**Kick-off: floor-mounted six-axis handling robot**

A machinery rental firm wants a robot arm that it can hire out by the month for loading machines and stacking parts. Its units run three shifts, change site several times a year, and are crashed by people who are still learning. We plan 300 a year.

What it must do:
- Carry 20 kg, centred 100 mm off the tool face, throughout a 2100 mm reach (base axis to wrist centre).
- Turn at 110°/s or more on the three main axes and 250°/s on the wrist axes, and swing 300° about the base.
- Return to a taught point within ±0.05 mm.
- Run from 400 V three-phase, 6 kW, through a separate control cabinet.

What it must fit:
- The firm's floor plates are 600 mm square, with four M16 anchors on a 320 mm square. The base and its sockets stay inside the plate.
- Tools fit an ISO 9409-1-50-4-M6 face.
- The firm's hoists lift 320 kg, and the arm goes up in one piece.

What rental adds:
- After a crash into the end of any axis's travel, the damaged parts are changed on site with hand tools, without lifting the arm off its base.
- A fitter can set all axes back to zero without measuring instruments.
- Sites are at 0 to 45 °C, with dust and oil mist.

Cost: €14,000 at works for the arm without its cabinet, and €90,000 in all for tooling. We are a machine builder with a foundry and a machining shop. We cannot grind gear teeth, so that work goes out and costs us weeks.

# The design

**What 20 kg at full stretch does to the joints**

1. **Shoulder and wrist tilt set the drives.** With upper arm and forearm level, the load hangs 765 + 1155 + 115 + 100 = 2135 mm from the shoulder axis: 20 × 9.81 × 2.135 = 419 N m. With the arm's own weight I estimate 1223 N m there and 495 N m at the elbow. At the wrist tilt the load gives 20 × 9.81 × 0.215 = 42 N m, about 45 with the wrist itself.

2. **No counterweight.** To balance half the shoulder's load at a 0.4 m radius takes 612 / (9.81 × 0.4) = 156 kg. On a 277 kg arm that makes 433 kg, and the hoist lifts 320. The shoulder drive carries everything.

3. **A one-sided upper arm.** A forked arm would need a second bearing at shoulder and elbow. The output bearings of the reducers carry a single arm on one side, and the elbow brings the forearm back to the middle plane. The lengths are 170 forward, 765 up the arm, and √(1155² + 160²) = 1166 to the wrist centre: 2101 mm.

**Choosing six drives from few sizes**

4. **Bought motors and reducers.** Each motor has its own brake and absolute encoder. Motor torque through the gearing is taken at 80 %.

| Axis | Motor gives, N m | Rated, N m | Holds, N m | Speed |
|---|---|---|---|---|
| 1 | 11.5 × 134.75 × 0.8 = 1240 | 1176 | – | 150°/s |
| 2 | 11.5 × 145 × 0.8 = 1334 | 1225 | 1223 | 130°/s |
| 3 | 5.7 × 121 × 0.8 = 552 | 550 | 495 | 160°/s |
| 4 | 2.39 × 80 × 0.8 = 153 | 76 | 45 | 300°/s |
| 5 | 1.27 × 100 × 0.8 = 102 | 47 | 45 | 300°/s |
| 6 | 1.27 × 50 × 0.8 = 51 | 25 | – | 400°/s |

   Axes 1 and 2 share one 3 kW motor type, and axes 5 and 6 one 400 W type, which saves cost and spares.

5. **A hollow axis 1.** A motor on the turning axis would push the cables outside, where they wind round the base. I set it 112 mm off and drive a hollow reducer through 24 and 88 teeth. A fixed sleeve with a 54 mm bore leads the cables up the middle. This is the only spur pair we make, because its flanks must be ground outside. The reducer takes 3920 N m of tilt, against an estimated 3350 with axis 2 at its peak. That leaves 570 for the larger drive that axis 2 still needs.

6. **The forearm gets its own bearing.** If reducer 4 carried it, I would have to choose that reducer by tilt, far above its 45 N m of turning. A crossed-roller bearing, 80 × 120 × 16, takes 42.1 kN × 49.5 mm = 2080 N m, against an estimated 1150. A drive sleeve with a 1 mm web and a 0.5 mm spring disc passes on the turning and keeps tilt off the reducer.

7. **Wrist motors inside the forearm.** Motors behind the elbow would need two concentric shafts about a metre long. Two 1.65 kg motors, 0.915 and 0.765 m out, cost only 1.65 × 9.81 × 1.68 = 27 N m at the elbow. Belts reach the wrist, and a mitre pair turns the last drive round the corner.

**Iron where it must be stiff, aluminium where it must be lifted**

8. **Castings.** Base, turret and upper arm are iron. The same upper arm in aluminium would bend more than twice as far. From the elbow out the castings are A356, because their weight loads axes 2 and 3.

9. **Sand moulds.** There are eight cast shapes, so the tooling money allows about €11,000 each. That should buy patterns and jigs, not metal moulds for pieces this size. Sand asks for draft, rounded corners and raised pads where we mill.

**Crashes, lost zeros and cables**

10. **Stops that give.** Axis 1 ends on a 25 mm pin of tempered steel, which should bend about 33 mm at 25 kN: 0.825 kJ. One cross screw frees it, and it draws out downward with the arm in place. Axes 2 and 3 meet screwed-in polyurethane buffers, 50 × 40 and 40 × 30 mm.

11. **Zero by feel and sight.** One 5 mm gauge pin lines up axes 1 to 3. Notches line up axes 4 to 6. Diamond pins clock the links when they are refitted.

12. **Cables.** Reducers 2 and 3 are not hollow, so eight leads pass both joints in an outside conduit, 28 mm across. They fill 51 % of its 23 mm bore. Its loops, 860 and 595 mm long, are clamped at both ends. The wrist leads then pass through axis 4 and twist inside the neck.

**Making**
- Sand-cast and milled: base (grey iron); turret and upper arm (ductile iron); elbow housing, forearm, wrist body and covers (A356).
- Turned: neck, collar, sleeves, hub, trunnion, shaft and tool flange. Bar stock needs no tooling beyond drill jigs.
- Hobbed and hardened: pinion and centre gear, flanks ground outside.
- Milled from plate: saddle and bracket of motor 4.
- Laser-cut: lid, motor plates, conduit clamp, gaskets and spring disc.

**Assembly and service**
1. Fit reducer 1 to the turret, lower both into the base, and screw them down from inside the drum.
2. Fit motor 1, reducer 2 and motor 2, then the upper arm.
3. Build the elbow on the bench, without motor 4, and hang it on.
4. Build forearm and wrist, and screw the neck to the collar.
5. Thread the tested harness, then close fitting, grommets and clamps round it.
6. Fit motor 4, tighten its belt, plug in, grease, close the covers and set the zeros.

With the elbow cover off and its belt slackened, motor 4 comes out on its bracket by two screws, which also opens the way to the harness. The tool comes off first, because a slack belt frees axis 4 from its brake.

**Check against the brief**
- Reach: met, 2101 mm.
- 20 kg at full reach: missed for continuous cycling. It may pass through, but holding it there isn't shown: axis 2 has only 2 N m in hand and axis 5 about 2, both on estimates. Those put the wrist centre at 2090 mm; at 2101 the load alone adds 20 × 9.81 × 0.011 = 2 N m. At full stretch the controller lengthens the ramps to about 0.5 s. To hold or cycle there, axis 2 needs a larger motor and reducer and axis 5 a larger reducer, in a larger fork. Axis 3 has only 55 N m in hand and gets a heavier wrist to carry, so all three must be sized on such a cycle.
- Speed: met; the slowest main axis does 130°/s and the slowest wrist axis 300°/s.
- Swing: met, 330°.
- Three shifts: life not shown. For reducers, belts and moving leads it has to be worked out on a typical hire cycle.
- ±0.05 mm: to be tested. Play of 0.08 mm in the spur pair alone gives 0.08 / 88 / 36.75 × 2101 = 0.05 mm in all at the wrist.
- Supply: to be tested. The motors add up to 9.05 kW, and to more with a larger one on axis 2, so the controller must hold the average under 6; that limit is still to be set.
- Hoist: met on mass as drawn. The links add up to 277 kg, which leaves 43 kg for the larger drives and their castings; all of it is still to be weighed. Missed on the lifting points: the four M10 threads for eye bolts sit low on the turret's sides, where slings pull the bolts sideways and the folded arm may tip. The points must move above the folded arm's centre of gravity, which has to be worked out with the larger drives in place, and to where the slings pass clear of upper arm and forearm. They take swivel rings rated for side pull, sized once the arm is weighed, and the balance on the slings is then to be tested.
- Floor plate: met. The anchors match, and the sockets end 254 mm behind the axis, where the plate allows 300.
- Tool face: met. Tools centre in the 31.5 mm bore or on a 63 mm step, 6 mm high, because the 84 mm rim alone gives no standard outside centring. The heads of the flange screws reach in to 63 mm, so the step is relieved round them and they are sunk 0.5 mm below its foot.
- Crash repair: to be tested on axes 1 and 3. Missed on axis 2: its buffers push with up to 55 kN at 139 mm, which puts 7.6 kN m of tilt on reducer 1. That is rated for 3.92 and can't be changed with the arm on its base, so the buffers must be softer and give over a longer travel. Missed on axes 4 and 5, which have only the controller's limits. These need stops renewable from outside too, which may cost them some range. How much energy such a stop must take up, with the motor's rotor behind its gearing, and what load then reaches the reducer, has to be worked out first. Axis 6 needs none: it twists no cable of the arm and has no end to run into.
- Zeroing without instruments: met on axes 1 to 3 by the gauge pin. On axes 4 to 6 the notches are lined up by eye, and how closely zero returns is to be tested.
- Dust, oil mist and temperature: to be tested. Joints have lip seals and O-rings, covers have gaskets.
- Cost: not costed. The €14,000 for the arm and the €90,000 for tooling both need quotes before release. Sand patterns, shared motor types and a single ground gear pair serve it; a larger motor on axis 2 alone would no longer be shared with axis 1.

Other weak spots:
- With the arm leaning far back, the conduit bends tighter than the 3.5 diameters I want, so programs should not cycle there. This stays open until the shoulder's loop is lengthened or its clamps are moved.
- The twelve neck screws need an angled driver.
- The wrist's nose clears the forearm's fork by only 1.5 mm a side. Both faces are drawn as cast, and sand castings can vary by more, so they have to be milled or the fork widened.

Release waits for the new lifting points, the larger drives, the softer buffers of axis 2, the shoulder's new conduit loop, the milled or wider fork and the stops of axes 4 and 5; none of them is drawn yet.

design.py (build123d, millimetres) builds the pieces and their assembly, and ends with product, the parts list, where each made piece names the folder of its shop programs. Its other words: bodies: what moves as one, the first standing still; joins: how the copies of a body hold; joints: a tree, each at 0 in the pose drawn; couples: gears, screws, belts and cables; cables: drawn only; order: each copy with the way it comes from, and how far; show: about six seconds of the product at work; stands: false if it is held, hung or bolted down; mounted: what a wall, door or bench holds; carries: the load of its use; yearly: how many are made in a year; spec: the ratings, loads, sizes and flows of such a product; drives: what moves each axis; tools: tool points with their payload. Part 1 of 5:

FILE: design.py
"""Six-axis industrial robot arm: 20 kg payload, 2100 mm reach, 277 kg."""

import math
from functools import cache
from typing import NamedTuple

from build123d import *


# ---------------------------------------------------------------- drawing aids

CUT, KEEP = Mode.SUBTRACT, Mode.INTERSECT
COARSE = {3: 0.5, 4: 0.7, 5: 0.8, 6: 1, 8: 1.25, 10: 1.5, 12: 1.75, 16: 2}
CLEAR = {3: 3.4, 4: 4.5, 5: 5.5, 6: 6.6, 8: 9, 10: 11, 12: 13.5}
HEAD = {3: 5.5, 4: 7, 5: 8.5, 6: 10, 8: 13, 10: 16, 12: 18, 16: 24}
HEX_KEY = {3: 2.5, 4: 3, 5: 4, 6: 5, 8: 6, 10: 8, 12: 10, 16: 14}
DRILL_POINT, JIG_POINT = 140, 118  # of the drills on the mill, and in a jig
DRAFT = 2
LEAD = 0.5  # lead-in chamfer of seats and spigots
PLAY = 0.04  # taken off a spigot's diameter
TIGHT = {15: 0.01, 17: 0.01, 40: 0.02, 80: 0.025}  # mean interference of a bearing's inner ring, by its bore: k5 to m5; outer rings slide in H7
END_FLOAT = 0.5  # between the outer ring of a steadying bearing, which slides in its H7 bore, and the shoulder behind it
WAYS = {"+X": (1, 0, 0), "-X": (-1, 0, 0), "+Y": (0, 1, 0), "-Y": (0, -1, 0), "+Z": (0, 0, 1), "-Z": (0, 0, -1)}


def facing(way, x=0, y=0, z=0):
    """A plane through (x, y, z) that looks along way; its own x is X, or Y where it looks along X."""
    return Plane((x, y, z), x_dir=(0, 1, 0) if way[1] == "X" else (1, 0, 0), z_dir=WAYS[way])


def polar(radius, angle):
    return radius * math.cos(math.radians(angle)), radius * math.sin(math.radians(angle))


def turned(point, angle):
    return tuple(Vector(*point).rotate(Axis.Z, angle))[:2]


def ring(circle, count, start=0):
    return [polar(circle / 2, start + 360 * k / count) for k in range(count)]


def four(u, v):
    return [(u, v), (-u, v), (-u, -v), (u, -v)]


def oblong(u, v, radius, at=(0, 0)):
    """The corner circles of a rectangle of half sizes u and v."""
    return [(at[0] + a, at[1] + b, radius) for a, b in four(u - radius, v - radius)]


def rounded(corners):
    """The corner circles of a polygon of (u, v) or (u, v, radius); a hollow corner gets a negative radius."""
    if sum(a[0] * b[1] - a[1] * b[0] for a, b in zip(corners, corners[1:] + corners[:1])) < 0:
        corners = corners[::-1]
    circles = []
    for before, here, after in zip(corners[-1:] + corners, corners, corners[1:] + corners[:1]):
        a, b = ((Vector(*p[:2]) - Vector(*here[:2])).normalized() for p in (before, after))
        radius, sine = here[2] if len(here) > 2 else 0, b.cross(a).Z
        centre = Vector(*here[:2]) + (a + b) * (radius / abs(sine) if radius else 0)
        circles.append((centre.X, centre.Y, math.copysign(radius, sine)))
    return circles


def inset(circles, by):
    return [(u, v, r - by) for u, v, r in circles]


def tangents(circles):
    """A string laid anticlockwise round the circles: where it meets, passes and leaves each one, and the radius."""
    pairs = zip(circles, circles[1:] + circles[:1])
    normals = [math.atan2(b[1] - a[1], b[0] - a[0]) - math.acos((a[2] - b[2]) / math.dist(a[:2], b[:2])) for a, b in pairs]
    arcs = []
    for (u, v, r), start, end in zip(circles, normals[-1:] + normals, normals):
        sweep = (end - start) % math.tau if r > 0 else -((start - end) % math.tau)
        arcs.append((*((u + r * math.cos(t), v + r * math.sin(t)) for t in (start, start + sweep / 2, end)), r))
    return arcs


def outline(circles, plane=Plane.XY):
    """The face inside a string round the circles."""
    arcs, edges = tangents(circles), []
    for (start, middle, end, radius), following in zip(arcs, arcs[1:] + arcs[:1]):
        edges += [Edge.make_three_point_arc(start, middle, end)] if radius else []
        edges.append(Edge.make_line(end, following[0]))
    return plane * Face(Wire(edges))


def turn(plane, corners, mode=Mode.ADD):
    """Revolves a profile of (radius, height) or (radius, height, fillet) about the plane's normal."""
    revolve(plane * outline(rounded(corners), Plane.XZ), Axis(plane.origin, plane.z_dir), mode=mode)


def post(plane, d, low, high, mode=Mode.ADD):
    add(Solid.make_cylinder(d / 2, high - low, plane.offset(low)), mode=mode)


def prism(plane, circles, low, high, mode=Mode.ADD):
    extrude(outline(circles, plane.offset(low)), high - low, dir=plane.z_dir, mode=mode)


def seat(plane, d, depth):
    """Bores a seat with its lead-in."""
    turn(plane, [(0, 0), (d / 2 + LEAD, 0), (d / 2, -LEAD), (d / 2, -depth), (0, -depth)], CUT)


def drafted(plane, circles, height, edge=0, draft=DRAFT):
    """A cast block that narrows from the plane by the draft, its top edge rounded."""
    lean = math.tan(math.radians(draft))
    levels = [(0, 0), (height - edge, (height - edge) * lean)]
    levels += [(height - edge + edge * math.sin(t), height * lean + edge * (1 - math.cos(t))) for t in (math.pi / 4, math.pi / 2)] if edge else []
    return Solid.make_loft([outline(inset(circles, by), plane.offset(z)).outer_wire() for z, by in levels], ruled=True)


def boss(plane, d, height, edge=2, mode=Mode.ADD):
    """A round cast boss, d across at its top."""
    turn(plane, [(0, 0), (d / 2 + height * math.tan(math.radians(DRAFT)), 0), (d / 2, height, edge), (0, height)], mode)


class Holes(NamedTuple):
    """Like holes in one face. kind: "clear" (through), "blind", "tap" (blind), "nut" (tapped through), "ream" (blind) or "fit" (reamed through)."""

    face: Plane
    spots: list
    d: float
    depth: float
    kind: str = "clear"
    sunk: tuple = (0, 0)  # counterbore: diameter, depth
    fine: float = 0

    @property
    def pitch(self):
        return self.fine or COARSE[self.d]

    @property
    def drill(self):
        if self.kind in ("ream", "fit"):
            return self.d - (0.2 if self.d <= 13 else 0.5)
        return self.d if self.kind in ("clear", "blind") else round(self.d - self.pitch + 0.01, 1)

    @property
    def through(self):
        return self.kind in ("clear", "nut", "fit")

    @property
    def drilled(self):
        """Depth of the drill's full diameter."""
        return self.depth + (3 * self.pitch if self.kind == "tap" else 2 if self.kind == "ream" else 0)

    def places(self, lift=0):
        return [self.face.location * Pos(u, v, lift - self.sunk[1]) for u, v in self.spots]

    def threads(self):
        ends = [(a.position, b.position) for a, b in zip(self.places(), self.places(self.sunk[1] - self.depth))]
        return [{"male": False, "d": self.d, "pitch": self.pitch, "from": tuple(a), "to": tuple(b)} for a, b in ends]


def drill(*patterns, above=0, point=DRILL_POINT):
    """Cuts the holes of the patterns; above clears what stands over their faces."""
    for holes in patterns:
        r, (wide, deep), core = holes.d / 2, holes.sunk, holes.drill / 2
        corners = [(0, above), (wide / 2, above), (wide / 2, -deep), (r, -deep)] if wide else [(0, above), (r, above)]
        corners.append((r, -holes.depth))
        corners += [(core, -holes.depth), (core, -holes.drilled)] if holes.drilled > holes.depth else []
        corners.append((0, -holes.drilled - (0 if holes.through or holes.drill > 25 else core / math.tan(math.radians(point / 2)))))
        cutter = Solid.revolve(outline(rounded(corners), Plane.XZ), 360, Axis.Z)
        add([cutter.moved(holes.face.location * Pos(u, v)) for u, v in holes.spots], mode=CUT)


def mirrored(spot):
    """The same spot, on a face that looks the other way."""
    return spot[0], -spot[1]


DOWEL, SMALL_DOWEL = (8, 20), (4, 10)  # ISO 2338 dowels, and the diamond pins that clock a link on its pilot or dowel
DIAMOND_TIGHT, DIAMOND_PLAY = {8: 0.02, 4: 0.016}, 0.03  # a diamond pin's shank is so much over its H7 hole (p6), and its head so much under (e7)
DIAMOND_LAND, DIAMOND_FLANK = 0.2, 30  # width of its two lands, as a share of the diameter; angle of the flanks beside them
PIN_SUNK = 0.5  # dowels and diamond pins are pressed in so far past their middle
ZERO_PIN = 5  # axes 1 to 3 stand at zero when a gauge pin passes through the holes of both links
ZERO_NOTCH = (6, 1, 8)  # axes 4 to 6 do when the notches on top of both links line up: cutter, depth, length


def dowel_hole(face, spot, size, kind="ream"):
    """It takes half of a dowel; a "blind" one is reamed to its end, in a jig."""
    return Holes(face, [spot], size[0], size[1] / 2 + (1 if kind == "ream" else 3), kind)


def zero_notch(face, v, long=ZERO_NOTCH[2]):
    """A round notch in the rim that lies at v on the face."""
    cutter, deep, _ = ZERO_NOTCH
    return Holes(face, [(0, v + math.copysign(cutter / 2 - deep, v))], cutter, long)


# ---------------------------------------------------------------- skeleton

SHOULDER_X, SHOULDER_Z = 170, 480  # axis 2
ARM_L = 765  # axis 2 to axis 3
ELBOW_RISE = 160  # axis 3 to axis 4
FOREARM_L = 1155  # axis 3 to the wrist centre, along axis 4
FLANGE_X = 115  # wrist centre to the tool face
LEAN, PITCH = 11.2, 10.2

# ---------------------------------------------------------------- bought drives


class Servo(NamedTuple):
    """An AC servo motor. Its flange seats on z = 0 and its shaft points up."""

    name: str
    frame: float
    pilot: float
    circle: float
    screw: int
    flange: float
    shaft: float
    reach: float  # of the shaft
    lengths: tuple  # stator, brake, encoder
    tail: float  # width of brake and encoder
    key: tuple  # width, height, length, middle above the flange
    grams: tuple  # stator, rotor, brake, encoder

    @property
    def spots(self):
        return ring(self.circle, 4, 45)

    @property
    def tail_outline(self):
        return oblong(self.tail / 2, self.tail / 2, 6 if self.frame > 100 else 20)


class Reducer(NamedTuple):
    """A reducer with its own output bearing and seal. Its flange seats on z = 0 and its output looks up."""

    name: str
    ratio: float
    flange: tuple  # diameter, thickness
    bolts: tuple  # circle, count, thread
    body: float  # pilot diameter
    back: float  # body below the seat
    front: tuple  # diameter and height of the body above the seat
    output: tuple  # diameter, height of its face
    taps: tuple  # circle, count, thread, depth, first angle
    bore: float
    grams: tuple  # case, output, input
    pin: tuple  # spot of the output's dowel
    way: tuple = ()  # spot of the grease way through the output

    @property
    def dowel(self):
        return DOWEL if self.body > 120 else SMALL_DOWEL

    @property
    def spots(self):
        return ring(*self.bolts[:2], 180 / self.bolts[1])

    @property
    def ring_bore(self):
        """Of the O-ring on the output, which lies inside the ring of screws."""
        return 2 * (self.taps[0] // 2) - 28

    @property
    def case_holes(self):
        return Holes(Plane.XY.offset(self.flange[1]), self.spots, CLEAR[self.bolts[2]], self.flange[1])

    @property
    def output_holes(self):
        circle, count, thread, depth, start = self.taps
        return Holes(facing("+Z" if self.output[1] > 0 else "-Z", z=self.output[1]), ring(circle, count, start), thread, depth, "nut")


class Buffer(NamedTuple):
    """A round polyurethane stop buffer. It stands on z = 0, with its stud below."""

    d: float
    high: float
    thread: int
    grams: float


SERVO = "AC servo motor {}, 24 V spring brake, multi-turn absolute encoder, thermistor"
MOTOR_3KW = Servo(SERVO.format("frame 130, 400 V 3 kW, 11.5 N m, 3500 rpm at most"), 130, 110, 145, 8, 14, 22, 55, (158, 40, 32), 85, (6, 6, 32, 30), (8600, 3200, 1500, 500))
MOTOR_1500W = Servo(SERVO.format("frame 130, 400 V 1.5 kW, 5.7 N m, 3500 rpm at most"), 130, 110, 145, 8, 14, 22, 55, (148, 30, 28), 85, (6, 6, 32, 30), (5400, 2100, 1200, 400))
MOTOR_750W = Servo(SERVO.format("frame 80, 400 V 750 W, 2.39 N m, 6000 rpm at most"), 80, 70, 90, 5, 8, 19, 35, (80, 32, 24), 60, (6, 6, 14, 26), (1650, 650, 550, 150))
MOTOR_400W = Servo(SERVO.format("frame 60, 400 V 400 W, 1.27 N m, 6000 rpm at most"), 60, 50, 70, 5, 7, 14, 30, (68, 30, 21), 54, (5, 5, 12, 23), (850, 350, 350, 100))
# Tilt on reducer 1: 1500 N m with the stretched arm at rest, and 3350 with axis 2 at its peak torque.
REDUCER_1 = Reducer("cycloidal reducer, hollow, size 120, 36.75 to 1, 1176 N m, tilt 3920 N m, thrust 13.7 kN", 36.75, (250, 22), (232, 14, 10), 199, 25, (199, 42), (170, 48), (135, 9, 12, 24, 12), 70, (8600, 10000, 900), polar(72, 32))
REDUCER_2 = Reducer("cycloidal reducer, size 125, 145 to 1, 1225 N m", 145, (221, 14), (202, 16, 10), 180, 20, (180, 57), (160, 65), (134, 12, 12, 24, 15), 42, (5200, 8200, 500), (70, 0), (34, 30))
REDUCER_3 = Reducer("cycloidal reducer, size 60, 121 to 1, 600 N m", 121, (183, 12), (168, 16, 8), 150, 18, (150, 45), (132, 53), (108, 12, 10, 22, 15), 42, (3150, 5200, 450), (57, 0), (-32, 0))
REDUCER_4 = Reducer("strain wave reducer, hollow unit 32, 50 to 1, 76 N m, flange 142", 50, (142, 11), (132, 12, 5), 115, 32.5, (115, 18), (97, 25), (72, 12, 5, 7.5, 0), 44, (1800, 2000, 280), polar(36, 15))
REDUCER_5 = Reducer("strain wave reducer, flat unit 25 with input shaft, 42 long, 100 to 1, 47 N m, 110 at peak", 100, (99, 6), (92, 12, 3), 85, 23, (76, 9), (64, -33), (34, 8, 6, 12, 0), 15, (850, 580, 70), (8, 0))  # its output looks down
REDUCER_6 = Reducer("strain wave reducer, unit 20 with input shaft, 50 to 1, 25 N m", 50, (100, 8), (90, 12, 4), 70, 30, (80, 22), (78, 31), (70, 12, 4, 8, 15), 15, (560, 700, 85), (0, 35))
SLEEVE_INPUT_D = 40  # the input sleeve of reducers 2 and 3, on which the lip seal runs
O_RING = 2  # cord
BASE_BUFFER, BUFFER_STUD = Buffer(32, 12, 8, 28), 10  # length of the studs
ARM_BUFFER, ELBOW_BUFFER = Buffer(50, 40, 10, 135), Buffer(40, 30, 8, 70)  # long enough to stop axes 2 and 3 from full speed
LARGE_PLUG, SMALL_PLUG, PLUG_GRIP = (23, 26, 62), (12, 15, 42), 8  # keyed round plugs of the motors: thread, diameter, length
SOCKET_AIM = {1: (0, 0), 2: (-60, 0), 3: (0, 0), 4: (40, 40)}  # the angled sockets of a motor are swivelled so far toward its shaft; those of motors 5 and 6 are straight

# ---------------------------------------------------------------- base (world frame)

FOOT, FOOT_PAD, FOOT_EDGE = 192, 106, 169  # half sizes over and between the pads
FOOT_H, FOOT_WEB = 24, 20  # thickness of the pads, and between them
PAD_CORNERS = [(FOOT_EDGE, FOOT_PAD, 8), (FOOT, FOOT_PAD + 4, 12), (FOOT, FOOT, 26), (FOOT_PAD + 4, FOOT, 12), (FOOT_PAD, FOOT_EDGE, 8)]  # x, y, radius
FOOT_CORNERS = [(*turned((x, y), 90 * k), r) for k in range(4) for x, y, r in PAD_CORNERS]
ANCHOR, PAD_SPOT = 160, (172, 134)
DRUM_D, DRUM_TOP_D, DRUM_H = 332, 320, 185
NECK_D, BASE_H = 286, 220
BASE_WALL = 13
DECK_LOW, DECK_TOP = 145, 174  # machined faces of the deck inside the drum
DECK_BOSS_D, DECK_PILOT_D, DECK_PILOT_H = 176, 100, 4
BOX_X, BOX_Y = -223, 95
BOX_ROOT_Y, BOX_H, BOX_EDGE, BOX_DRAFT = BOX_Y + 2, DRUM_H - 1, 4, 1  # its half width at the floor, its height, and the radius of its top edge
BOX_BLOCK_Y, BOX_BLOCK_Z, BOX_BLOCK_EDGE = 39, DRUM_H - 4, 2  # half width and root of the block on it, and the radius of its top edge
BOX_MOUTH = (72, 62, 92)  # half width, half height, middle
STOP_Z, STOP_Y, STOP_BLOCK_X = 203, 20, (-210, -140)  # axis 1 stop: its height; half width and ends of its block
STOP_R = 176
ZERO_1_AT = (-158, 0)
DRAIN_ANGLE, DRAIN_Z, DRAIN_R, DRAIN_END, DRAIN_BOSS_D = -72, 161, 165, 44, 28
SLEEVE_D, SLEEVE_BORE, SLEEVE_TOP, SLEEVE_FLANGE = 60, 54, 312, (88, 6)
SLEEVE_GROOVE = (57, 10, 2.7)  # of its O-ring: diameter, height above the flange, width
GASKET, GASKET_SET = 1, 0.8  # free and squeezed
LID = (88, 78, 4)  # half width, half height, thickness
EARTH_PAD = (-176, 72)
BASE_FLOOR = facing("-Z")
BOX_FACE = facing("-X", BOX_X, 0, BOX_MOUTH[2])
DRAIN_FACE = Plane((*polar(DRAIN_R, DRAIN_ANGLE), DRAIN_Z), x_dir=(0, 0, 1), z_dir=(*polar(1, DRAIN_ANGLE), 0))
SPARE_FACE = facing("-Y", -172, -BOX_Y, 112)
EARTH_FACE = facing("-Y", EARTH_PAD[0], -BOX_Y - 4, EARTH_PAD[1])
MARK_FACE = facing("+X", DRUM_TOP_D / 2 + 4, 0, DRUM_H - 7)  # the slotted lug under the stop
LID_SPOTS = four(80, 70) + [(0, 70), (0, -70)]
ANCHOR_HOLES = Holes(facing("+Z", z=FOOT_H), four(ANCHOR, ANCHOR), 18, FOOT_H, sunk=(34, 2))
FLOOR_DOWELS = Holes(ANCHOR_HOLES.face, four(*PAD_SPOT), 12, FOOT_H, "fit")
JACKING_TAPS = Holes(ANCHOR_HOLES.face, four(*PAD_SPOT[::-1]), 12, FOOT_H, "nut")  # they level the foot, and lift it off its dowels
DECK_HOLES = Holes(facing("-Z", z=DECK_LOW), REDUCER_1.output_holes.spots, CLEAR[12], DECK_TOP - DECK_LOW)
DECK_DOWEL = dowel_hole(facing("+Z", z=DECK_TOP), mirrored(REDUCER_1.pin), DOWEL)
BASE_ZERO = Holes(facing("+Z", z=BASE_H), [ZERO_1_AT], ZERO_PIN, 12, "blind")
SLEEVE_TAPS = Holes(facing("-Z", z=DECK_LOW), ring(76, 4, 27), 5, 10, "tap")
PE_ANGLE = 192
PE_TAP = Holes(DECK_HOLES.face, [polar(76, PE_ANGLE)], 5, 11, "tap")  # of the protective earth
LID_TAPS = Holes(BOX_FACE, LID_SPOTS, 5, 10, "tap")
DRAIN_TAP = Holes(DRAIN_FACE, [(0, 0)], 14, 15, "nut", (22, 1), 1.5)
DRAIN_WAY = Holes(DRAIN_FACE, [(0, 0)], DRAIN_TAP.drill, DRAIN_R - DRAIN_END - 2, "blind")
DRAIN_MOUTH = Holes(facing("+Z", z=DECK_TOP - DECK_PILOT_H), [polar(DRAIN_END + 1, DRAIN_ANGLE)], 8, 7, "blind")
SPARE_TAP = Holes(SPARE_FACE, [(0, 0)], 20, BOX_Y - BOX_MOUTH[0], "nut", (27, 4), 1.5)
EARTH_TAPS = Holes(EARTH_FACE, [(-12, 0), (12, 0)], 5, 10, "tap")
BASE_BUFFER_TAPS = [Holes(facing(way, -STOP_R, side * STOP_Y, STOP_Z), [(0, 0)], BASE_BUFFER.thread, 14, "tap", (BASE_BUFFER.d + 1, 2)) for way, side in (("-Y", -1), ("+Y", 1))]

# ---------------------------------------------------------------- turret (world frame)

SKIRT_D, SKIRT_Z, SKIRT_BAND = 298, 222, 254
TABLE_D, TABLE_Z, PLATFORM_Z = 246, 314, 330
CHIN = ((146, 256), (306, 390))  # radius and height, at its foot and at its top
SHOULDER_R, SHOULDER_NEAR, SHOULDER_FAR = 120, -48, 42
RIB_NEAR, RIB_FAR = -35, 14
RIB_BACK = ((-128, 262, 20), (106, 424, 152))  # circles of the rib's sloping back
WINDOW = (-40, 64, 428)  # rear, front, top
MOTOR_2_Y, MOTOR_POCKET, MOTOR_SEAT = 5, (69, 18), (67, 67, 12)  # half width and corner of the cast pocket, and of the seat milled in it
DRUM_POCKET = rounded([(92, 338, 10), (196, 338, 10), (219, 380, 10), (85, 380, 10)])
MODULE, PINION_TEETH, GEAR_TEETH, BACKLASH = 2, 24, 88, 0.04
MOTOR_1_ANGLE, MOTOR_1_Z, MOTOR_1_PAD = 80, 318, 73
MOTOR_1_AT = polar(MODULE * (PINION_TEETH + GEAR_TEETH) / 2, MOTOR_1_ANGLE)
MOTOR_1_PAD_END, MOTOR_1_PAD_EDGE, MOTOR_1_PAD_DRAFT = MOTOR_1_AT[1] + MOTOR_1_PAD - 4, 3, 1
GEAR_Z, GEAR_FACE, GEAR_HUB_TOP = 256, (260, 280), 297
GEAR_BEARING, GEAR_ROOF, TURRET_BORE = (80, 100, 10), 285, SLEEVE_D + 6
SLEEVE_SEAL, SLEEVE_SEAL_Z = (SLEEVE_D, 80, 8), 300
INPUT_SEAL = (SLEEVE_INPUT_D, 62, 7)
PINION_Z, PINION_FACE, PINION_HUB = (258, 310), 24, 40
PINION_ROOM_D, PINION_ROOM_Z = 62, 246
PIN_D, PIN_Z, PIN_COLLAR = 25, (198, 356), (28, 234, 246)  # the stop pin of axis 1: its two ends; diameter and ends of its collar
PIN_MOUTH_Z, PIN_WALL, PIN_SCREW_Z = 266, 12.5, 346  # it slides in a hole right through the solid chin, and hangs on one cross screw
POINTER_OUT = 6  # a dowel stands so far out of the collar, and points at the slotted lug of the base
ZERO_EAR = oblong(14, 6, 2, (ZERO_1_AT[0] + 6, SKIRT_Z + 8))  # x and z
LIFT_PAD = (65, 152, 250)  # x, y and z of the four lifting pads
ARM_RANGE, OVERRUN = (-85, 145), 1  # of axis 2, forward from upright; axes 2 and 3 meet their buffers so far past each end
ARM_BUFFER_R, ARM_BUFFER_Y, ARM_BUFFER_LEAD = 139, -88, 30  # the buffers' axes pass axis 2 at this radius, below and behind; their tips stand so far ahead of it and above it
ARM_BUFFER_SEAT, SPOT_FACE = ARM_BUFFER_LEAD - ARM_BUFFER.high, 1
BLOCK_L, REAR_BLOCK_H, BLOCK_Y = 50, 44, -113  # the blocks under the front and the rear buffer, and the ends of the blocks on axes 2 and 3
BLOCK = oblong(BLOCK_L / 2, ARM_BUFFER.d / 2, 4, (SHOULDER_X + ARM_BUFFER_SEAT + SPOT_FACE - BLOCK_L / 2, SHOULDER_Z - ARM_BUFFER_R))
REAR_BLOCK = rounded([(SHOULDER_X - ARM_BUFFER_R + side * ARM_BUFFER.d / 2, SHOULDER_Z + ARM_BUFFER_SEAT + SPOT_FACE - down, corner) for side, down, corner in ((-1, 0, 2), (1, 0, 2), (1, REAR_BLOCK_H, 4), (-1, REAR_BLOCK_H, 20))])  # rounded over the conduit
BLOCK_HOLE = Holes(facing("-Y", y=BLOCK_Y), [(146, 348)], 5, 8, "blind")
CONDUIT_D = 28
CONDUIT_BORE, CONDUIT_AT, JAW_BORE = 23, (-3, -9), CONDUIT_D - 1  # the conduit's bore, its place in the turret's clamp, and the bore of the clamps that are screwed shut on it
JAW_LEAN, CONDUIT_SWAY = 15, (3, 5)  # the turret's clamp aims it out of the window, so it lies further to the far side in the grommet and at the top of the sleeve
JAW_Z, JAW_SEAT = 328, oblong(37, 52, 6, (0, -15))  # seat of the conduit's clamp on the turret
JAW_T, JAW_HALF, JAW_EDGE = 12, 31, 1.2  # thickness and half width of its two jaws, and the chamfer under the conduit
JAW_BACK, JAW_TAIL, STRAP_T, STRAP_LUG, JAW_SCREW_X = 21, (10, 55), 6.5, 10, 24  # depth of the fixed jaw, half width and end of its tail; wall and lugs of the strap
JAW_SPOTS, TURRET_GROMMET_D = [(0, -36), (0, -48)], TURRET_BORE + 4  # the grommet lies between the clamp and a shoulder
ZERO_2_AT = (126, 100)  # radius, and angle back from the upright arm
TURRET_FLOOR = facing("-Z", z=SKIRT_Z)
SHOULDER_FACE = facing("-Y", SHOULDER_X, SHOULDER_NEAR, SHOULDER_Z)
MOTOR_2_FACE = facing("+Y", SHOULDER_X, MOTOR_2_Y, SHOULDER_Z)
MOTOR_1_FACE = facing("+Z", *MOTOR_1_AT, MOTOR_1_Z)
CASE_1_TAPS = Holes(TURRET_FLOOR, REDUCER_1.spots, 10, 16, "tap")
CASE_2_TAPS = Holes(SHOULDER_FACE, REDUCER_2.spots, 10, 19, "tap")
MOTOR_1_SEAT = oblong(MOTOR_1_PAD + 2, MOTOR_SEAT[0] + 8, 0, (0, 8))
MOTOR_1_TAPS = Holes(MOTOR_1_FACE, MOTOR_3KW.spots, 8, 13, "tap")
MOTOR_2_TAPS = Holes(MOTOR_2_FACE, MOTOR_3KW.spots, 8, 13, "tap")
PIN_HOLE = Holes(facing("-Z", STOP_R, 0, PIN_MOUTH_Z), [(0, 0)], PIN_D, PIN_Z[1] - PIN_MOUTH_Z, "fit")
PIN_SCREW_HOLE = Holes(facing("+Y", STOP_R, PIN_D / 2 + PIN_WALL, PIN_SCREW_Z), [(0, 0)], CLEAR[6], PIN_WALL + 1)  # reached through the pocket under the drum
JAW_TAPS = Holes(facing("+Z", *CONDUIT_AT, JAW_Z), JAW_SPOTS, 6, 11, "tap")
TURRET_ZEROS = [
    Holes(facing("+Z", z=SKIRT_Z + 14), [ZERO_1_AT], ZERO_PIN, 13, "fit"),
    Holes(SHOULDER_FACE.offset(SHOULDER_NEAR - BLOCK_Y), [polar(ZERO_2_AT[0], 90 + ZERO_2_AT[1])], ZERO_PIN, 12, "blind"),
]
LIFT_TAPS = [Holes(facing(way, 0, side * LIFT_PAD[1], LIFT_PAD[2]), [(-LIFT_PAD[0], 0), (LIFT_PAD[0], 0)], 10, 20, "tap") for way, side in (("-Y", -1), ("+Y", 1))]  # for DIN 580 eye bolts, whose shank is 17 long
TURRET_BUFFER_TAPS = [
    Holes(face.offset(ARM_BUFFER_SEAT + SPOT_FACE), [(0, 0)], ARM_BUFFER.thread, 14, "tap", (ARM_BUFFER.d, SPOT_FACE))
    for face in (facing("+X", SHOULDER_X, ARM_BUFFER_Y, SHOULDER_Z - ARM_BUFFER_R), facing("+Z", SHOULDER_X - ARM_BUFFER_R, ARM_BUFFER_Y, SHOULDER_Z))
]
GREASE_TAPS = [Holes(face, spots, 10, 14, "nut", (16, 4), 1) for face, spots in ((facing("+Z", z=TABLE_Z), [(-70, 50)]), (MOTOR_2_FACE.offset(SHOULDER_FAR - MOTOR_2_Y), [(0, -84)]))]  # inlets of axes 1 and 2
GREASE_WAYS = [Holes(tap.face, tap.spots, tap.drill, depth) for tap, depth in zip(GREASE_TAPS, (TABLE_Z - GEAR_ROOF, SHOULDER_FAR - SHOULDER_NEAR - REDUCER_2.back - 3))]

# ---------------------------------------------------------------- upper arm (x along it from axis 2, z outward from the middle plane)

ARM_WAIST_X, ARM_FLANK_R = 405, 1020
ARM_INNER = [(116, 99, 27, 75), (123, 104, 36, 77.5), (134, 107, 44, 79)]  # z; half width at shoulder, waist and elbow
ARM_OUTER = [ARM_INNER[-1], (175, 105.3, 42, 77.4), (200, 103.2, 38.5, 75.8), (230, 99, 32, 73)]
ARM_CROWN = [(-115, 170), (0, 186), (130, 207), (300, 224), (450, 222), (635, 196), (765, 162), (850, 135)]  # x, z of the outer face
ARM_FLUTE, ARM_FLUTE_R = [(165, 208), (250, 214), (350, 217), (450, 214.5), (540, 205), (600, 197)], 45  # x, z of its floor
ARM_CHANNEL = [(85, 62, 190), (195, 48, 200), (215, 48, 200), (270, 40, 206), (330, 35, 208), (450, 34, 206), (540, 39, 196), (610, 43, 177), (630, 43, 177), (660, 53, 177), (685, 56, 175)]  # x, half width, roof
CHANNEL_FLOOR = 125
PIPE_CLAMP, PIPE_CLAMP_SPOTS = (30, 59, 42), [(0, -20), (0, 20)]  # DIN 3015-1, size 4: width, length and height of a pair
PIPE_CLAMP_PADS = [(420, CHANNEL_FLOOR + 9), (600, CHANNEL_FLOOR + 2)]  # x, top: one pair holds the shoulder's loop at the waist, above the channel's round corners, and one the elbow's
PIPE_CLAMP_GRIP = 10  # of the arm's wall, under the heads of their screws
NUT_PLATE, NUT_PLATE_NUT = (30, 64, 3), (12, 7)  # DIN 3015-1, size 4: the plate, and each of its two nuts
SHOULDER_RECESS, SHOULDER_FLOOR = [(0, 0, 96), (86, 0, 42)], 140
SHOULDER_BOSSES = [(*REDUCER_2.way, 26, 10), (36, 12, 36, 6), (32, -32, 24, 14), (-8, 40, 24, 9), (35, 88, 20, 34)]  # x, y, diameter, height
SHOULDER_RIDGE = [(8, 0, 18), (-20, 22, -13), (-40, 0, 13), (-64, 18, -12), (-86, 0, 12)]  # three lobes, from the reducer's centre to the rim
ELBOW_RECESS, ELBOW_FLOOR = [(ARM_L, 0, 69), (664, 0, 29)], 126
ARM_PADS = [(172, 221), (597, 210)]  # x, top
HUB_PILOT = 5  # depth of the seats that take the reducers' outputs
HUB_2_FACE = facing("-Z", z=REDUCER_2.output[1] - SHOULDER_NEAR - HUB_PILOT)
FRONT_FLANK = [(*turned((r, ARM_BUFFER_LEAD), ARM_RANGE[1] + OVERRUN - 180), 4) for r in (110, 160)]  # the flanks of a lug meet the buffers of axis 2 squarely
REAR_FLANK = [(*turned((r, -ARM_BUFFER_LEAD), ARM_RANGE[0] - OVERRUN + 90), 4) for r in (180, 110)]
SHOULDER_STOP = FRONT_FLANK + REAR_FLANK  # its tip stands out past the arm's flank, to meet the whole face of a buffer
ELBOW_STOP_R, ELBOW_STOP_ANGLE, ELBOW_STOP_HALF, ELBOW_STOP_WIDE = 118, 34, 20, 20.5  # the elbow's lug, which carries the buffers of axis 3
ELBOW_STOP_END, ELBOW_STOP_T = 48, 26  # at each end of the range it stands so far round from the arm's middle, and faces a lug so thick
ELBOW_FLANK = [turned((ELBOW_STOP_R + out * ELBOW_STOP_WIDE, -ELBOW_STOP_HALF - ELBOW_BUFFER.high - back), ELBOW_STOP_END - OVERRUN) for out, back in ((-1, 0), (1, 0), (1, ELBOW_STOP_T), (-1, ELBOW_STOP_T))]
ELBOW_STOPS = [[(ARM_L - x, side * y, 4) for x, y in ELBOW_FLANK] for side in (-1, 1)]  # their tips stand out likewise
ARM_STOP_Z = (66, 77)  # the lugs' ends, at shoulder and elbow
ARM_EAR, ARM_EAR_T = [(*polar(ZERO_2_AT[0] - 30, ZERO_2_AT[1]), 14), (*polar(*ZERO_2_AT), 8)], 16  # for the gauge pin of axis 2
HUB_2_HOLES = Holes(facing("+Z", z=SHOULDER_FLOOR), REDUCER_2.output_holes.spots, CLEAR[12], 28, sunk=(21, 2))
ARM_DRAINS = Holes(facing("-Z", z=ARM_INNER[0][0]), [(x, y) for x, half in ((100, 30), (672, 20)) for y in (-half, half)], CLEAR[6], 16)  # of the cable channel; the fixture clamps through them
ARM_PAD_TAPS = [Holes(facing("+Z", x, 0, z), [(0, -18), (0, 18)], 6, 9, "tap") for x, z in ARM_PADS]
PIPE_CLAMP_HOLES = [Holes(ARM_DRAINS.face, [(x, y) for _, y in PIPE_CLAMP_SPOTS], CLEAR[6], z - ARM_INNER[0][0], sunk=(11, z - ARM_INNER[0][0] - PIPE_CLAMP_GRIP)) for x, z in PIPE_CLAMP_PADS]
SHOULDER_DOWEL = dowel_hole(HUB_2_FACE.offset(-HUB_PILOT), mirrored(REDUCER_2.pin), DOWEL)

# ---------------------------------------------------------------- elbow (x along the forearm from axis 3, z up)

ELBOW_R, ELBOW_NEAR, ELBOW_FAR = 103, -50, 45
ELBOW_SLICES = [  # y, and the corner circles there: rear foot, chin, front top, back
    (-73, [(-34, 84, 20), (112, 92, 16), (152, 158, 14), (52, 100, 72)]),
    (-63, [(-36, 68, 40), (114, 89, 27), (168, 184, 16), (60, 106, 95)]),
    (-38, [(-34, 50, 54), (117, 86, 38), (183, 205, 18), (66, 110, 115)]),
    (0, [(-32, 40, 62), (120, 85, 44), (190, 212, 20), (68, 112, 123)]),
]
ELBOW_FAR_SLICES = [ELBOW_SLICES[-1], (18, inset(ELBOW_SLICES[-1][1], 2.5)), (34, inset(ELBOW_SLICES[-1][1], 8))]
ELBOW_WALL = 10
NOSE_D, NOSE_X = 148, (160, 213)
ELBOW_GROOVES = [(-66, 196, -10), (-71.5, 182, -20)]  # y, z and rear end; each ends at GROOVE_END
GROOVE_END, GROOVE_D = 162, 8
ELBOW_RECESS_FACE, ELBOW_RECESS_DEEP = rounded([(12, 148, 5), (150, 148, 5), (158, 170, 5), (24, 170, 5)]), 3  # the wide groove under them
ELBOW_LUGS, ELBOW_LUG_Z = (116, 188), 247
CHIN_LUG, CHIN_LUG_Y = oblong(6, 7, 2, (205, 87)), 7  # under the nose
MOTOR_3_Y = 15
TUB = [(-5, 92, 20), (134, 98, 26), (152, 160, 42), (139, 210, 23), (10, 177, 35)]  # the axis 4 motor's room on the far side
TUB_Y, TUB_RIM, TUB_COVER_H = 78, 11, 38
HUMP, HUMP_H = [(10, 110, 20), (104, 110, 20), (72, 162, 18), (10, 162, 18)], 55  # of the cover, over the motor's plugs
SADDLE_X, SADDLE_T, SADDLE_HALF, SADDLE_PLAY = 132, 10, 41, 0.1  # motor 4 is screwed to a saddle, which slides between the posts of a bracket
SADDLE_LUG, SADDLE_SPOTS = (31, 10, 10), [(17, -36), (17, 36)]  # underside, half width and reach of the lug for the jack screw; two clamp screws, above the cover's rim
BRACKET_Y, BRACKET_POST, BRACKET_WEB = 50, (26, 13), 7  # its feet; height and width of its posts; thickness of its slotted web
BRACKET_SCREW_X, BRACKET_DOWEL_X, BRACKET_SCREW_Z, LEDGE_PAD = 136, 144.5, 49, (5.5, 1.5)  # radius and height of the pads under its feet
JACK = (5, 20)  # thread and length of the jack screw
ELBOW_BUFFER_Y, ZERO_3_Y = -94, -106.5
ELBOW_FACE = facing("-Y", y=ELBOW_NEAR)
MOTOR_3_FACE = facing("+Y", y=MOTOR_3_Y)
NOSE_FACE = facing("+X", NOSE_X[1], 0, ELBOW_RISE)
TUB_FACE = facing("-Y", y=TUB_Y)  # looks into the housing
HUB_3_FACE = facing("-Z", ARM_L, 0, REDUCER_3.output[1] - ELBOW_NEAR - HUB_PILOT)
HUB_3_HOLES = Holes(facing("+Z", ARM_L, 0, ELBOW_FLOOR), REDUCER_3.output_holes.spots, CLEAR[10], 24, sunk=(18, 2))
ELBOW_DOWEL = dowel_hole(HUB_3_FACE.offset(-HUB_PILOT), mirrored(REDUCER_3.pin), DOWEL)
HUB_RIM = 7  # of the bosses round the reducers' outputs
ARM_ZEROS = [
    Holes(facing("+Z", z=ARM_INNER[-1][0]), [polar(*ZERO_2_AT)], ZERO_PIN, ARM_EAR_T, "fit"),
    Holes(Plane((ARM_L, 0, -ZERO_3_Y), x_dir=(0, 0, 1), z_dir=(*polar(1, ELBOW_STOP_ANGLE - 90), 0)).offset(REDUCER_3.output[0] / 2 + HUB_RIM), [(0, 0)], ZERO_PIN, 8, "blind"),
]  # with the arm upright and the forearm level
ARM_GREASE_TAPS = [  # outlets of axes 2 and 3: the grease has to cross the reducer to reach them
    Holes(facing("+Z", z=SHOULDER_FLOOR - 1 + SHOULDER_BOSSES[0][3]), [REDUCER_2.way], 10, 12, "tap", (16, 1), 1),
    Holes(HUB_3_HOLES.face, [REDUCER_3.way], 10, 12, "tap", (16, 1), 1),
]
ARM_GREASE_WAYS = [Holes(tap.face, tap.spots, tap.drill, tap.face.origin.Z - hub.origin.Z - HUB_PILOT) for tap, hub in zip(ARM_GREASE_TAPS, (HUB_2_FACE, HUB_3_FACE))]
CASE_3_TAPS = Holes(ELBOW_FACE, REDUCER_3.spots, 8, 21, "tap")
MOTOR_3_TAPS = Holes(MOTOR_3_FACE, MOTOR_1500W.spots, 8, 19, "tap")
CASE_4_TAPS = Holes(NOSE_FACE, REDUCER_4.spots, 5, 16, "tap")
TUB_SPOTS = [(u, -v) for u, v in [arc[1] for arc in tangents(inset(TUB, 5))] + [(65, 77), (70, 217), (-20, 150)]]
TUB_TAPS = Holes(facing("+Y", y=TUB_Y), TUB_SPOTS, 4, 10, "tap")
ELBOW_LUG_TAPS = Holes(facing("+Z", z=ELBOW_LUG_Z), [(x, y) for x in ELBOW_LUGS for y in (-20, 20)], 6, 10, "tap")
CONDUIT_INLET = Holes(facing("-Z", 118, 56, TUB[0][1] - TUB[0][2]), [(0, 0)], 32, 15, "tap", (42, 1), 1.5)
FITTING_NECK, FITTING_R, FITTING_SLEEVE, FITTING_BORE, FITTING_TURN = 32, 35, (CONDUIT_D + 8, 24), CONDUIT_BORE + 2, 45  # the conduit's rigid 90 degree fitting
MOTOR_3_OUTLET = Holes(facing("-X", TUB[0][0] - TUB[0][2], 56, 118), [(0, 0)], 32, 12, "nut", (42, 1), 1.5)  # wide enough for the plugs of motor 3
ELBOW_BUFFER_TAPS = [Holes(Plane(Rot(Y=-ELBOW_STOP_ANGLE) * facing(way, ELBOW_STOP_R, ELBOW_BUFFER_Y, side * ELBOW_STOP_HALF).location), [(0, 0)], ELBOW_BUFFER.thread, 13, "tap") for way, side in (("-Z", -1), ("+Z", 1))]
ELBOW_ZERO = Holes(Plane(Rot(Y=-ELBOW_STOP_ANGLE) * facing("+X", ELBOW_STOP_R + ELBOW_STOP_WIDE, ZERO_3_Y).location), [(0, 0)], ZERO_PIN, 2 * ELBOW_STOP_WIDE, "fit")
NOSE_NOTCH = zero_notch(NOSE_FACE, NOSE_D / 2)
ELBOW_GREASE_TAP = Holes(facing("-X", -ELBOW_R, -27), [(0, 0)], 10, 15, "nut", (16, 5), 1)  # inlet of axis 3
ELBOW_GREASE_WAY = Holes(ELBOW_GREASE_TAP.face, [(0, 0)], ELBOW_GREASE_TAP.drill, 41, "blind")
DRUM_WALL_D = 196  # the core of the axis 4 room keeps outside it

# ---------------------------------------------------------------- forearm (x along axis 4, from above axis 3)

# The forearm tilts on a crossed roller bearing of its own, which takes 2080 N m: 370 at rest, and 1150 with axis 3 at its peak torque.
# Reducer 4 only turns it, through a sleeve with a thin web at one end and a spring disc at the other. They give about 2.5 kN/mm along and across
#   the axis, so 0.03 of run-out puts under 0.1 kN on the two bearings, and the reducer's takes none of the tilt.
ROLL_BEARING, ROLL_BEARING_X, ROLL_PITCH, ROLLER = (80, 120, 16), 253, 99, 6.1
ROLL_SHIM, NIP = (100, 120, 0.5), 0.1  # DIN 988, on the split outer ring: chosen so that the clamp ring stands 0.05 to 0.1 off the carrier until it is screwed down
CLAMP_X = ROLL_BEARING_X + ROLL_BEARING[2] + ROLL_SHIM[2]
CLAMP_RING, CLAMP_PILOT, CLAMP_BOSS_D, CLAMP_BORE = (141, 8), 1.5, 122, 104  # diameter and thickness of its flange
ROLL_SEAL, ROLL_SEAL_FLOOR, TRACK_L = (90, 110, 12), 2, 16  # the lip seal in the clamp ring, and the length of the hardened ring on which it runs
TRACK_LEAD = (2, 0.35)  # length and slope of the cones that lead the ring into the seal's lip
CARRIER_X, CARRIER_END, CARRIER_BORE = NOSE_X[1] + REDUCER_4.flange[1], CLAMP_X + CLAMP_PILOT - NIP, 108
PORT_X, PORT_ANGLE, PORT_PLUG = (ROLL_BEARING_X + ROLL_BEARING[2] / 2, 244), 7.5, (6, 6)  # grease goes in at the groove of the outer ring, and comes out behind the bearing
DRIVE_X, DRIVE_RIM, DRIVE_PILOT = NOSE_X[1] + REDUCER_4.output[1], (102, 3.5), 3  # the drive sleeve: its seat on the reducer; diameter and thickness of its rim
DRIVE_WEB, DRIVE_D, DRIVE_HEAD = (62, 1), 40, (54, 9, 12)  # diameter and thickness of its web; its tube; diameter, length and cone of its head
DISC_X, DISC_T, DISC_RING_T = 309, 0.5, 2
HUB_X, HUB_BORE, HUB_SHOULDER_D = 247, DRIVE_HEAD[0] + 2, 92
HUB_PILOT_L, HUB_GAP = 3, 0.5  # the hub stops short of the collar, so that its screws clamp inner ring and seal track whatever their widths
COLLAR_X, COLLAR_SKIRT, COLLAR_RECESS = (215, 297), 143.5, (80, 302)  # diameter and floor of the recess behind the disc
COLLAR_FLOOR = ROLL_BEARING_X + ROLL_BEARING[2] + TRACK_L
HUB_END = COLLAR_FLOOR + HUB_PILOT_L
TUBE_D, TUBE_BORE, TUBE_X, TUBE_BEAD = 34, 28, (148, 318), (36, 2)  # cable tube of axis 4, whose bead lies between sleeve and disc
DISC_RINGS = [(TUBE_D + 0.4, DRIVE_HEAD[0]), (COLLAR_RECESS[0], 98)]  # bore and outside of the rings that clamp the disc's rims
NECK_TUBE_D, NECK_END, NECK_END_D = 112, 472, 120
NECK_RIM, NECK_CONE, NECK_SEAT = 310, 332, 306  # ends of the flange's rim and cone, and the screws' seats
NECK_BORE, NECK_FLOOR, NECK_MOUTH, NECK_THROAT, NECK_PLAY = 100, 420, 56, 44, 0.12
SCALLOP_R, SCALLOP_SWEEP, SCALLOP_FLOOR = 25, 8, 59  # six pockets, each for two screws
SCALLOPS = [30 + 60 * k for k in range(6)]
FOREARM_ROWS = [(NECK_END, 71, 71, 69), (505, 71, 71, 69), (540, 73, 69, 66), (575, 82, 64, 52), (605, 89, 61.5, 38), (640, 91, 61, 26), (670, 91, 61, 18), (700, 91, 61, 14)]  # x, half width, half height, corner
FOREARM_ROOM = [(500, 64, 64, 61), (545, 67, 62, 59), (580, 73, 57, 45), (615, 64, 55, 24), (640, 60, 55, 12)]
FOREARM_H, SIDE_Y, COVER_X, COVER_Y = 61, 73, 618, 92  # half height, cover seats, the covers' rear end and crown
WINDOW_X, WINDOW_H = (646, 995), 42  # side openings under the covers
CHEEK_POCKET_X, CHEEK_POCKET_Y = 1098, 62  # they run on as pockets in the cheeks: end and floor
FORK_X, FORK_Y, FORK_ROOT = 1005, 53.5, 26
CHEEK_Y, CHEEK_D = 63, REDUCER_5.flange[0] + 1  # seats of reducer 5 and the bearing cap
COVER_SPOTS = [(675 + 108 * k, z) for k in range(5) for z in (-53, 53)] + [(FOREARM_L + 54, 0)]

BELT_PITCH, BELT_W, BELT_Y = 5, 9, 79.5  # HTD 5M
WRIST_TEETH, MOTOR_4_TEETH, PULLEY_4_TEETH = 24, 25, 40
BELT_TEETH = {4: 60, 5: 120, 6: 180}
WRIST_MOTOR_X = {axis: FOREARM_L - (BELT_TEETH[axis] - WRIST_TEETH) * BELT_PITCH / 2 for axis in (5, 6)}
WRIST_SIDES = {5: ("+Y", 1), 6: ("-Y", -1)}
LEDGE_Y, LEDGE_STOCK, PLATE_T, PLATE_SPOTS = 56, 5, 5, four(32, 36.5)  # motor plates
PLATE, PLATE_POCKET = oblong(46, 44, 5, (-2, 0)), (54, 45, 7)
SLACKEN, TIGHTEN = 9, 3  # motors 4 to 6 slide so far toward their reducers, to pass the belt over the flanges, and so far back
DRIVE_HOLES = Holes(facing("+Z", z=DRIVE_X + DRIVE_RIM[1]), REDUCER_4.output_holes.spots, CLEAR[5], DRIVE_RIM[1])
DRIVE_DOWEL = Holes(DRIVE_HOLES.face, [REDUCER_4.pin], SMALL_DOWEL[0], DRIVE_RIM[1], "fit")
DISC_TAPS = [Holes(facing("+Z", z=DISC_X), ring(circle, 12), thread, depth, "tap") for circle, thread, depth in ((44, 5, 9), (89, 4, 11))]  # in the sleeve's head and in the collar's spigot
HUB_CIRCLE = (HUB_BORE + ROLL_BEARING[0]) / 2
HUB_TAPS = Holes(facing("+Z", z=HUB_END), ring(HUB_CIRCLE, 12), 6, 13, "tap")
HUB_DOWEL = dowel_hole(HUB_TAPS.face, polar(HUB_CIRCLE / 2, 15), SMALL_DOWEL, "blind")
COLLAR_HOLES = Holes(facing("+Z", z=COLLAR_RECESS[1]), HUB_TAPS.spots, CLEAR[6], COLLAR_RECESS[1] - HUB_END - HUB_GAP)
COLLAR_HUB_DOWEL = Holes(COLLAR_HOLES.face, HUB_DOWEL.spots, SMALL_DOWEL[0], COLLAR_HOLES.depth, "fit")
CARRIER_HOLES = Holes(facing("+Z", z=CARRIER_END), REDUCER_4.spots, CLEAR[5], CARRIER_END - CARRIER_X)
CARRIER_TAPS = Holes(CARRIER_HOLES.face, ring(*REDUCER_4.bolts[:2]), 5, 14, "tap")  # twelve more screws hold the clamp ring, between those that go through
CLAMP_HOLES = [Holes(Plane.XY.offset(CLAMP_PILOT + CLAMP_RING[1]), holes.spots, CLEAR[5], CLAMP_RING[1]) for holes in (CARRIER_HOLES, CARRIER_TAPS)]
PORT_TAPS = [Holes(Plane(Rot(Z=PORT_ANGLE) * facing("+X", REDUCER_4.flange[0] / 2, 0, x).location), [(0, 0)], PORT_PLUG[0], (REDUCER_4.flange[0] - bore) / 2, "nut") for x, bore in zip(PORT_X, (ROLL_BEARING[1] - 0.4, CARRIER_BORE - 0.4))]
SKIRT_HOLES = [Holes(tap.face.offset((NOSE_D - REDUCER_4.flange[0]) / 2), tap.spots, 9, 3) for tap in PORT_TAPS]  # with axis 4 at zero, key and grease gun reach the ports through them
COLLAR_NOTCH = zero_notch(facing("-Z", z=COLLAR_X[0]), -NOSE_D / 2)
NECK_SPOTS = [polar(65.5, angle + side * SCALLOP_SWEEP) for angle in SCALLOPS for side in (-1, 1)]
COLLAR_TAPS = Holes(facing("+Z", z=COLLAR_X[1]), NECK_SPOTS, 6, COLLAR_X[1] - COLLAR_FLOOR, "nut")
NECK_HOLES = Holes(facing("+Z", z=NECK_SEAT), NECK_SPOTS, CLEAR[6], NECK_SEAT - COLLAR_X[1])
COLLAR_DOWEL = Holes(COLLAR_TAPS.face, [(64, 0)], DOWEL[0], COLLAR_TAPS.depth, "fit")
NECK_COLLAR_DOWEL = dowel_hole(facing("-Z", z=COLLAR_X[1]), COLLAR_DOWEL.spots[0], DOWEL, "blind")
NECK_END_HOLES = Holes(facing("-Z", z=NECK_FLOOR), ring(72, 8, 22.5), CLEAR[8], NECK_END - NECK_FLOOR)
NECK_DOWELS = Holes(facing("+Z", z=NECK_END), ring(96, 2), DOWEL[0], 11, "ream")
FOREARM_TAPS = Holes(facing("-X", NECK_END), NECK_END_HOLES.spots, 8, 17, "tap")
FOREARM_DOWELS = NECK_DOWELS._replace(face=facing("-X", NECK_END), depth=12, kind="blind")
COVER_TAPS = [Holes(facing(way, y=side * SIDE_Y), COVER_SPOTS, 4, 11, "tap") for way, side in WRIST_SIDES.values()]
CHEEK_TAPS = [Holes(facing(way, FOREARM_L, side * CHEEK_Y), REDUCER_5.spots, REDUCER_5.bolts[2], CHEEK_Y - FORK_Y + 2, "nut") for way, side in WRIST_SIDES.values()]
LEDGE_TAPS = [Holes(facing(way, WRIST_MOTOR_X[axis], side * LEDGE_Y), PLATE_SPOTS, 5, 12, "nut") for axis, (way, side) in WRIST_SIDES.items()]
CHEEK_NOTCH = zero_notch(facing("+Y", FOREARM_L, SIDE_Y), -FOREARM_H, SIDE_Y - FORK_Y + 2)

# ---------------------------------------------------------------- wrist (x along axis 6, from the wrist centre)

WRIST_D, WRIST_Y, WRIST_NOSE_D, WRIST_FACE = 96, 49, 104, 61
NOSE_RING_T = 7
TOOL_D = 84
TOOL_PILOT, TOOL_CIRCLE, TOOL_PIN = 31.5, 50, 6  # ISO 9409-1-50-4-M6
TOOL_STEP = (63, 6)  # diameter and height of the step on which other tools centre
WRIST_WALL_Y, WRIST_SEAT_Y = 23, CHEEK_Y + REDUCER_5.output[1]
WRIST_RECESS_D, WRIST_RECESS_Y = REDUCER_5.body + 3, CHEEK_Y - REDUCER_5.back - 1  # room for the case of reducer 5
TRUNNION_Y, TRUNNION_FLANGE, TRUNNION_PILOT = -42, (68, 6), 48
TRUNNION_BORE, TRUNNION_GROOVE = 24, (45, 36.5, 2.7)  # the groove of its O-ring: diameter, start, width
SIDE_BEARING, SIDE_BEARING_Y = (40, 52, 7), -60
SIDE_SEAL, SIDE_SEAL_Y = (45, 52, 4), -54  # it keeps dirt out of the side bearing and the belt room
MITRE_BEARING, MITRE_BEARING_Y = (17, 30, 7), -34
SHAFT_BEARING, SHAFT_BEARING_Y, SHAFT_FLOAT = (15, 28, 7), -62, 0.1
SHAFT_SEAL, SHAFT_SEAL_Y, SHAFT_COLLAR_D = (15, 26, 7), -53, 20  # it keeps the grease of the mitre gears off belt 6
CASE_6_GROOVE, OUTPUT_5_RING = (67, 18, 2.7), 46  # O-rings on the body of reducer 6 and on the output of reducer 5
MITRE = (1.5, 20, 6, 28, 10, 22)  # module, teeth, face, apex to back, bore, hub
WRIST_HOLES = Holes(facing("-Y", y=WRIST_WALL_Y), REDUCER_5.output_holes.spots, CLEAR[6], WRIST_SEAT_Y - WRIST_WALL_Y)
TRUNNION_TAPS = Holes(facing("-Y", y=TRUNNION_Y), ring(58, 6, 30), 4, 10, "tap")
CASE_6_TAPS = Holes(facing("+X", WRIST_FACE), REDUCER_6.spots, 4, 12, "tap")
WRIST_DOWEL = dowel_hole(facing("+Y", y=WRIST_SEAT_Y), REDUCER_5.pin, SMALL_DOWEL)
WRIST_GREASE_TAPS = [Holes(face, [(0, 0)], 10, 15, kind, (16, 3), 1) for face, kind in ((facing("+Z", 20, 0, WRIST_D / 2), "tap"), (facing("-X", -WRIST_D / 2), "nut"))]  # inlet and outlet of the gear room
WRIST_GREASE_WAY = Holes(WRIST_GREASE_TAPS[0].face, [(0, 0)], WRIST_GREASE_TAPS[0].drill, 29)
WRIST_NOTCHES = [zero_notch(facing("+Y", y=WRIST_Y), -WRIST_D / 2), zero_notch(CASE_6_TAPS.face, WRIST_NOSE_D / 2)]  # of axes 5 and 6

# ---------------------------------------------------------------- the belt of axis 4, which places its motor


def pitch_r(teeth):
    return teeth * BELT_PITCH / math.tau


def belt_span(first, second, teeth):
    """The distance between two pulleys that a belt of so many teeth needs."""
    step, span = pitch_r(first) - pitch_r(second), teeth * BELT_PITCH / 4
    for _ in range(20):
        slant = math.asin(step / span)
        span = ((teeth - (first + second) / 2) * BELT_PITCH / 2 - step * slant) / math.cos(slant)
    return span


BELT_4_SPAN = belt_span(PULLEY_4_TEETH, MOTOR_4_TEETH, BELT_TEETH[4])
MOTOR_4_AT = (BELT_4_SPAN, ELBOW_RISE)  # y, z
BRACKET_TAPS = Holes(facing("+Y", BRACKET_SCREW_X, BRACKET_Y, ELBOW_RISE), [(0, -BRACKET_SCREW_Z), (0, BRACKET_SCREW_Z)], 5, 16, "tap")
LEDGE_DOWELS = dowel_hole(BRACKET_TAPS.face, (0, 0), SMALL_DOWEL, "blind")._replace(spots=[(BRACKET_DOWEL_X - BRACKET_SCREW_X, v) for _, v in BRACKET_TAPS.spots])
LEDGE_PADS = [[(*spot, LEDGE_PAD[0]) for spot in pair] for pair in zip(BRACKET_TAPS.spots, LEDGE_DOWELS.spots)]

# ---------------------------------------------------------------- where the links stand

WORLD = Location()
SHOULDER = Pos(SHOULDER_X, 0, SHOULDER_Z) * Rot(0, -90 - LEAN, 0)
ARM = SHOULDER * Rot(90, 0, 0)
ELBOW = Pos((SHOULDER * Pos(ARM_L, 0, 0)).position) * Rot(0, -PITCH, 0)
FOREARM = ELBOW * Pos(0, 0, ELBOW_RISE)
WRIST = FOREARM * Pos(FOREARM_L, 0, 0)

# ---------------------------------------------------------------- small pieces

KEY_DEPTHS = {5: (3, 2.3), 6: (3.5, 2.8)}  # DIN 6885: in the shaft, in the hub
SHAFT_SHOULDER = 8  # of a motor's shaft, above its flange
SHAFT_TAP = Holes(Plane.XY.offset(MOTOR_3KW.reach), [(0, 0)], 6, 19, "nut")
SLEEVE_HOLES = Holes(facing("-Z", z=-SLEEVE_FLANGE[1]), SLEEVE_TAPS.spots, CLEAR[5], SLEEVE_FLANGE[1])
PINION_WASHER = (32, 4)
GEAR_HUB_D, GEAR_PILOT, GEAR_FILLET = 120, (76, 4), 0.5
GEAR_HOLES = Holes(Plane.XY.offset(GEAR_FACE[1] - GEAR_Z), ring(104, 6), CLEAR[6], GEAR_FACE[1] - GEAR_Z, sunk=(11, 7))
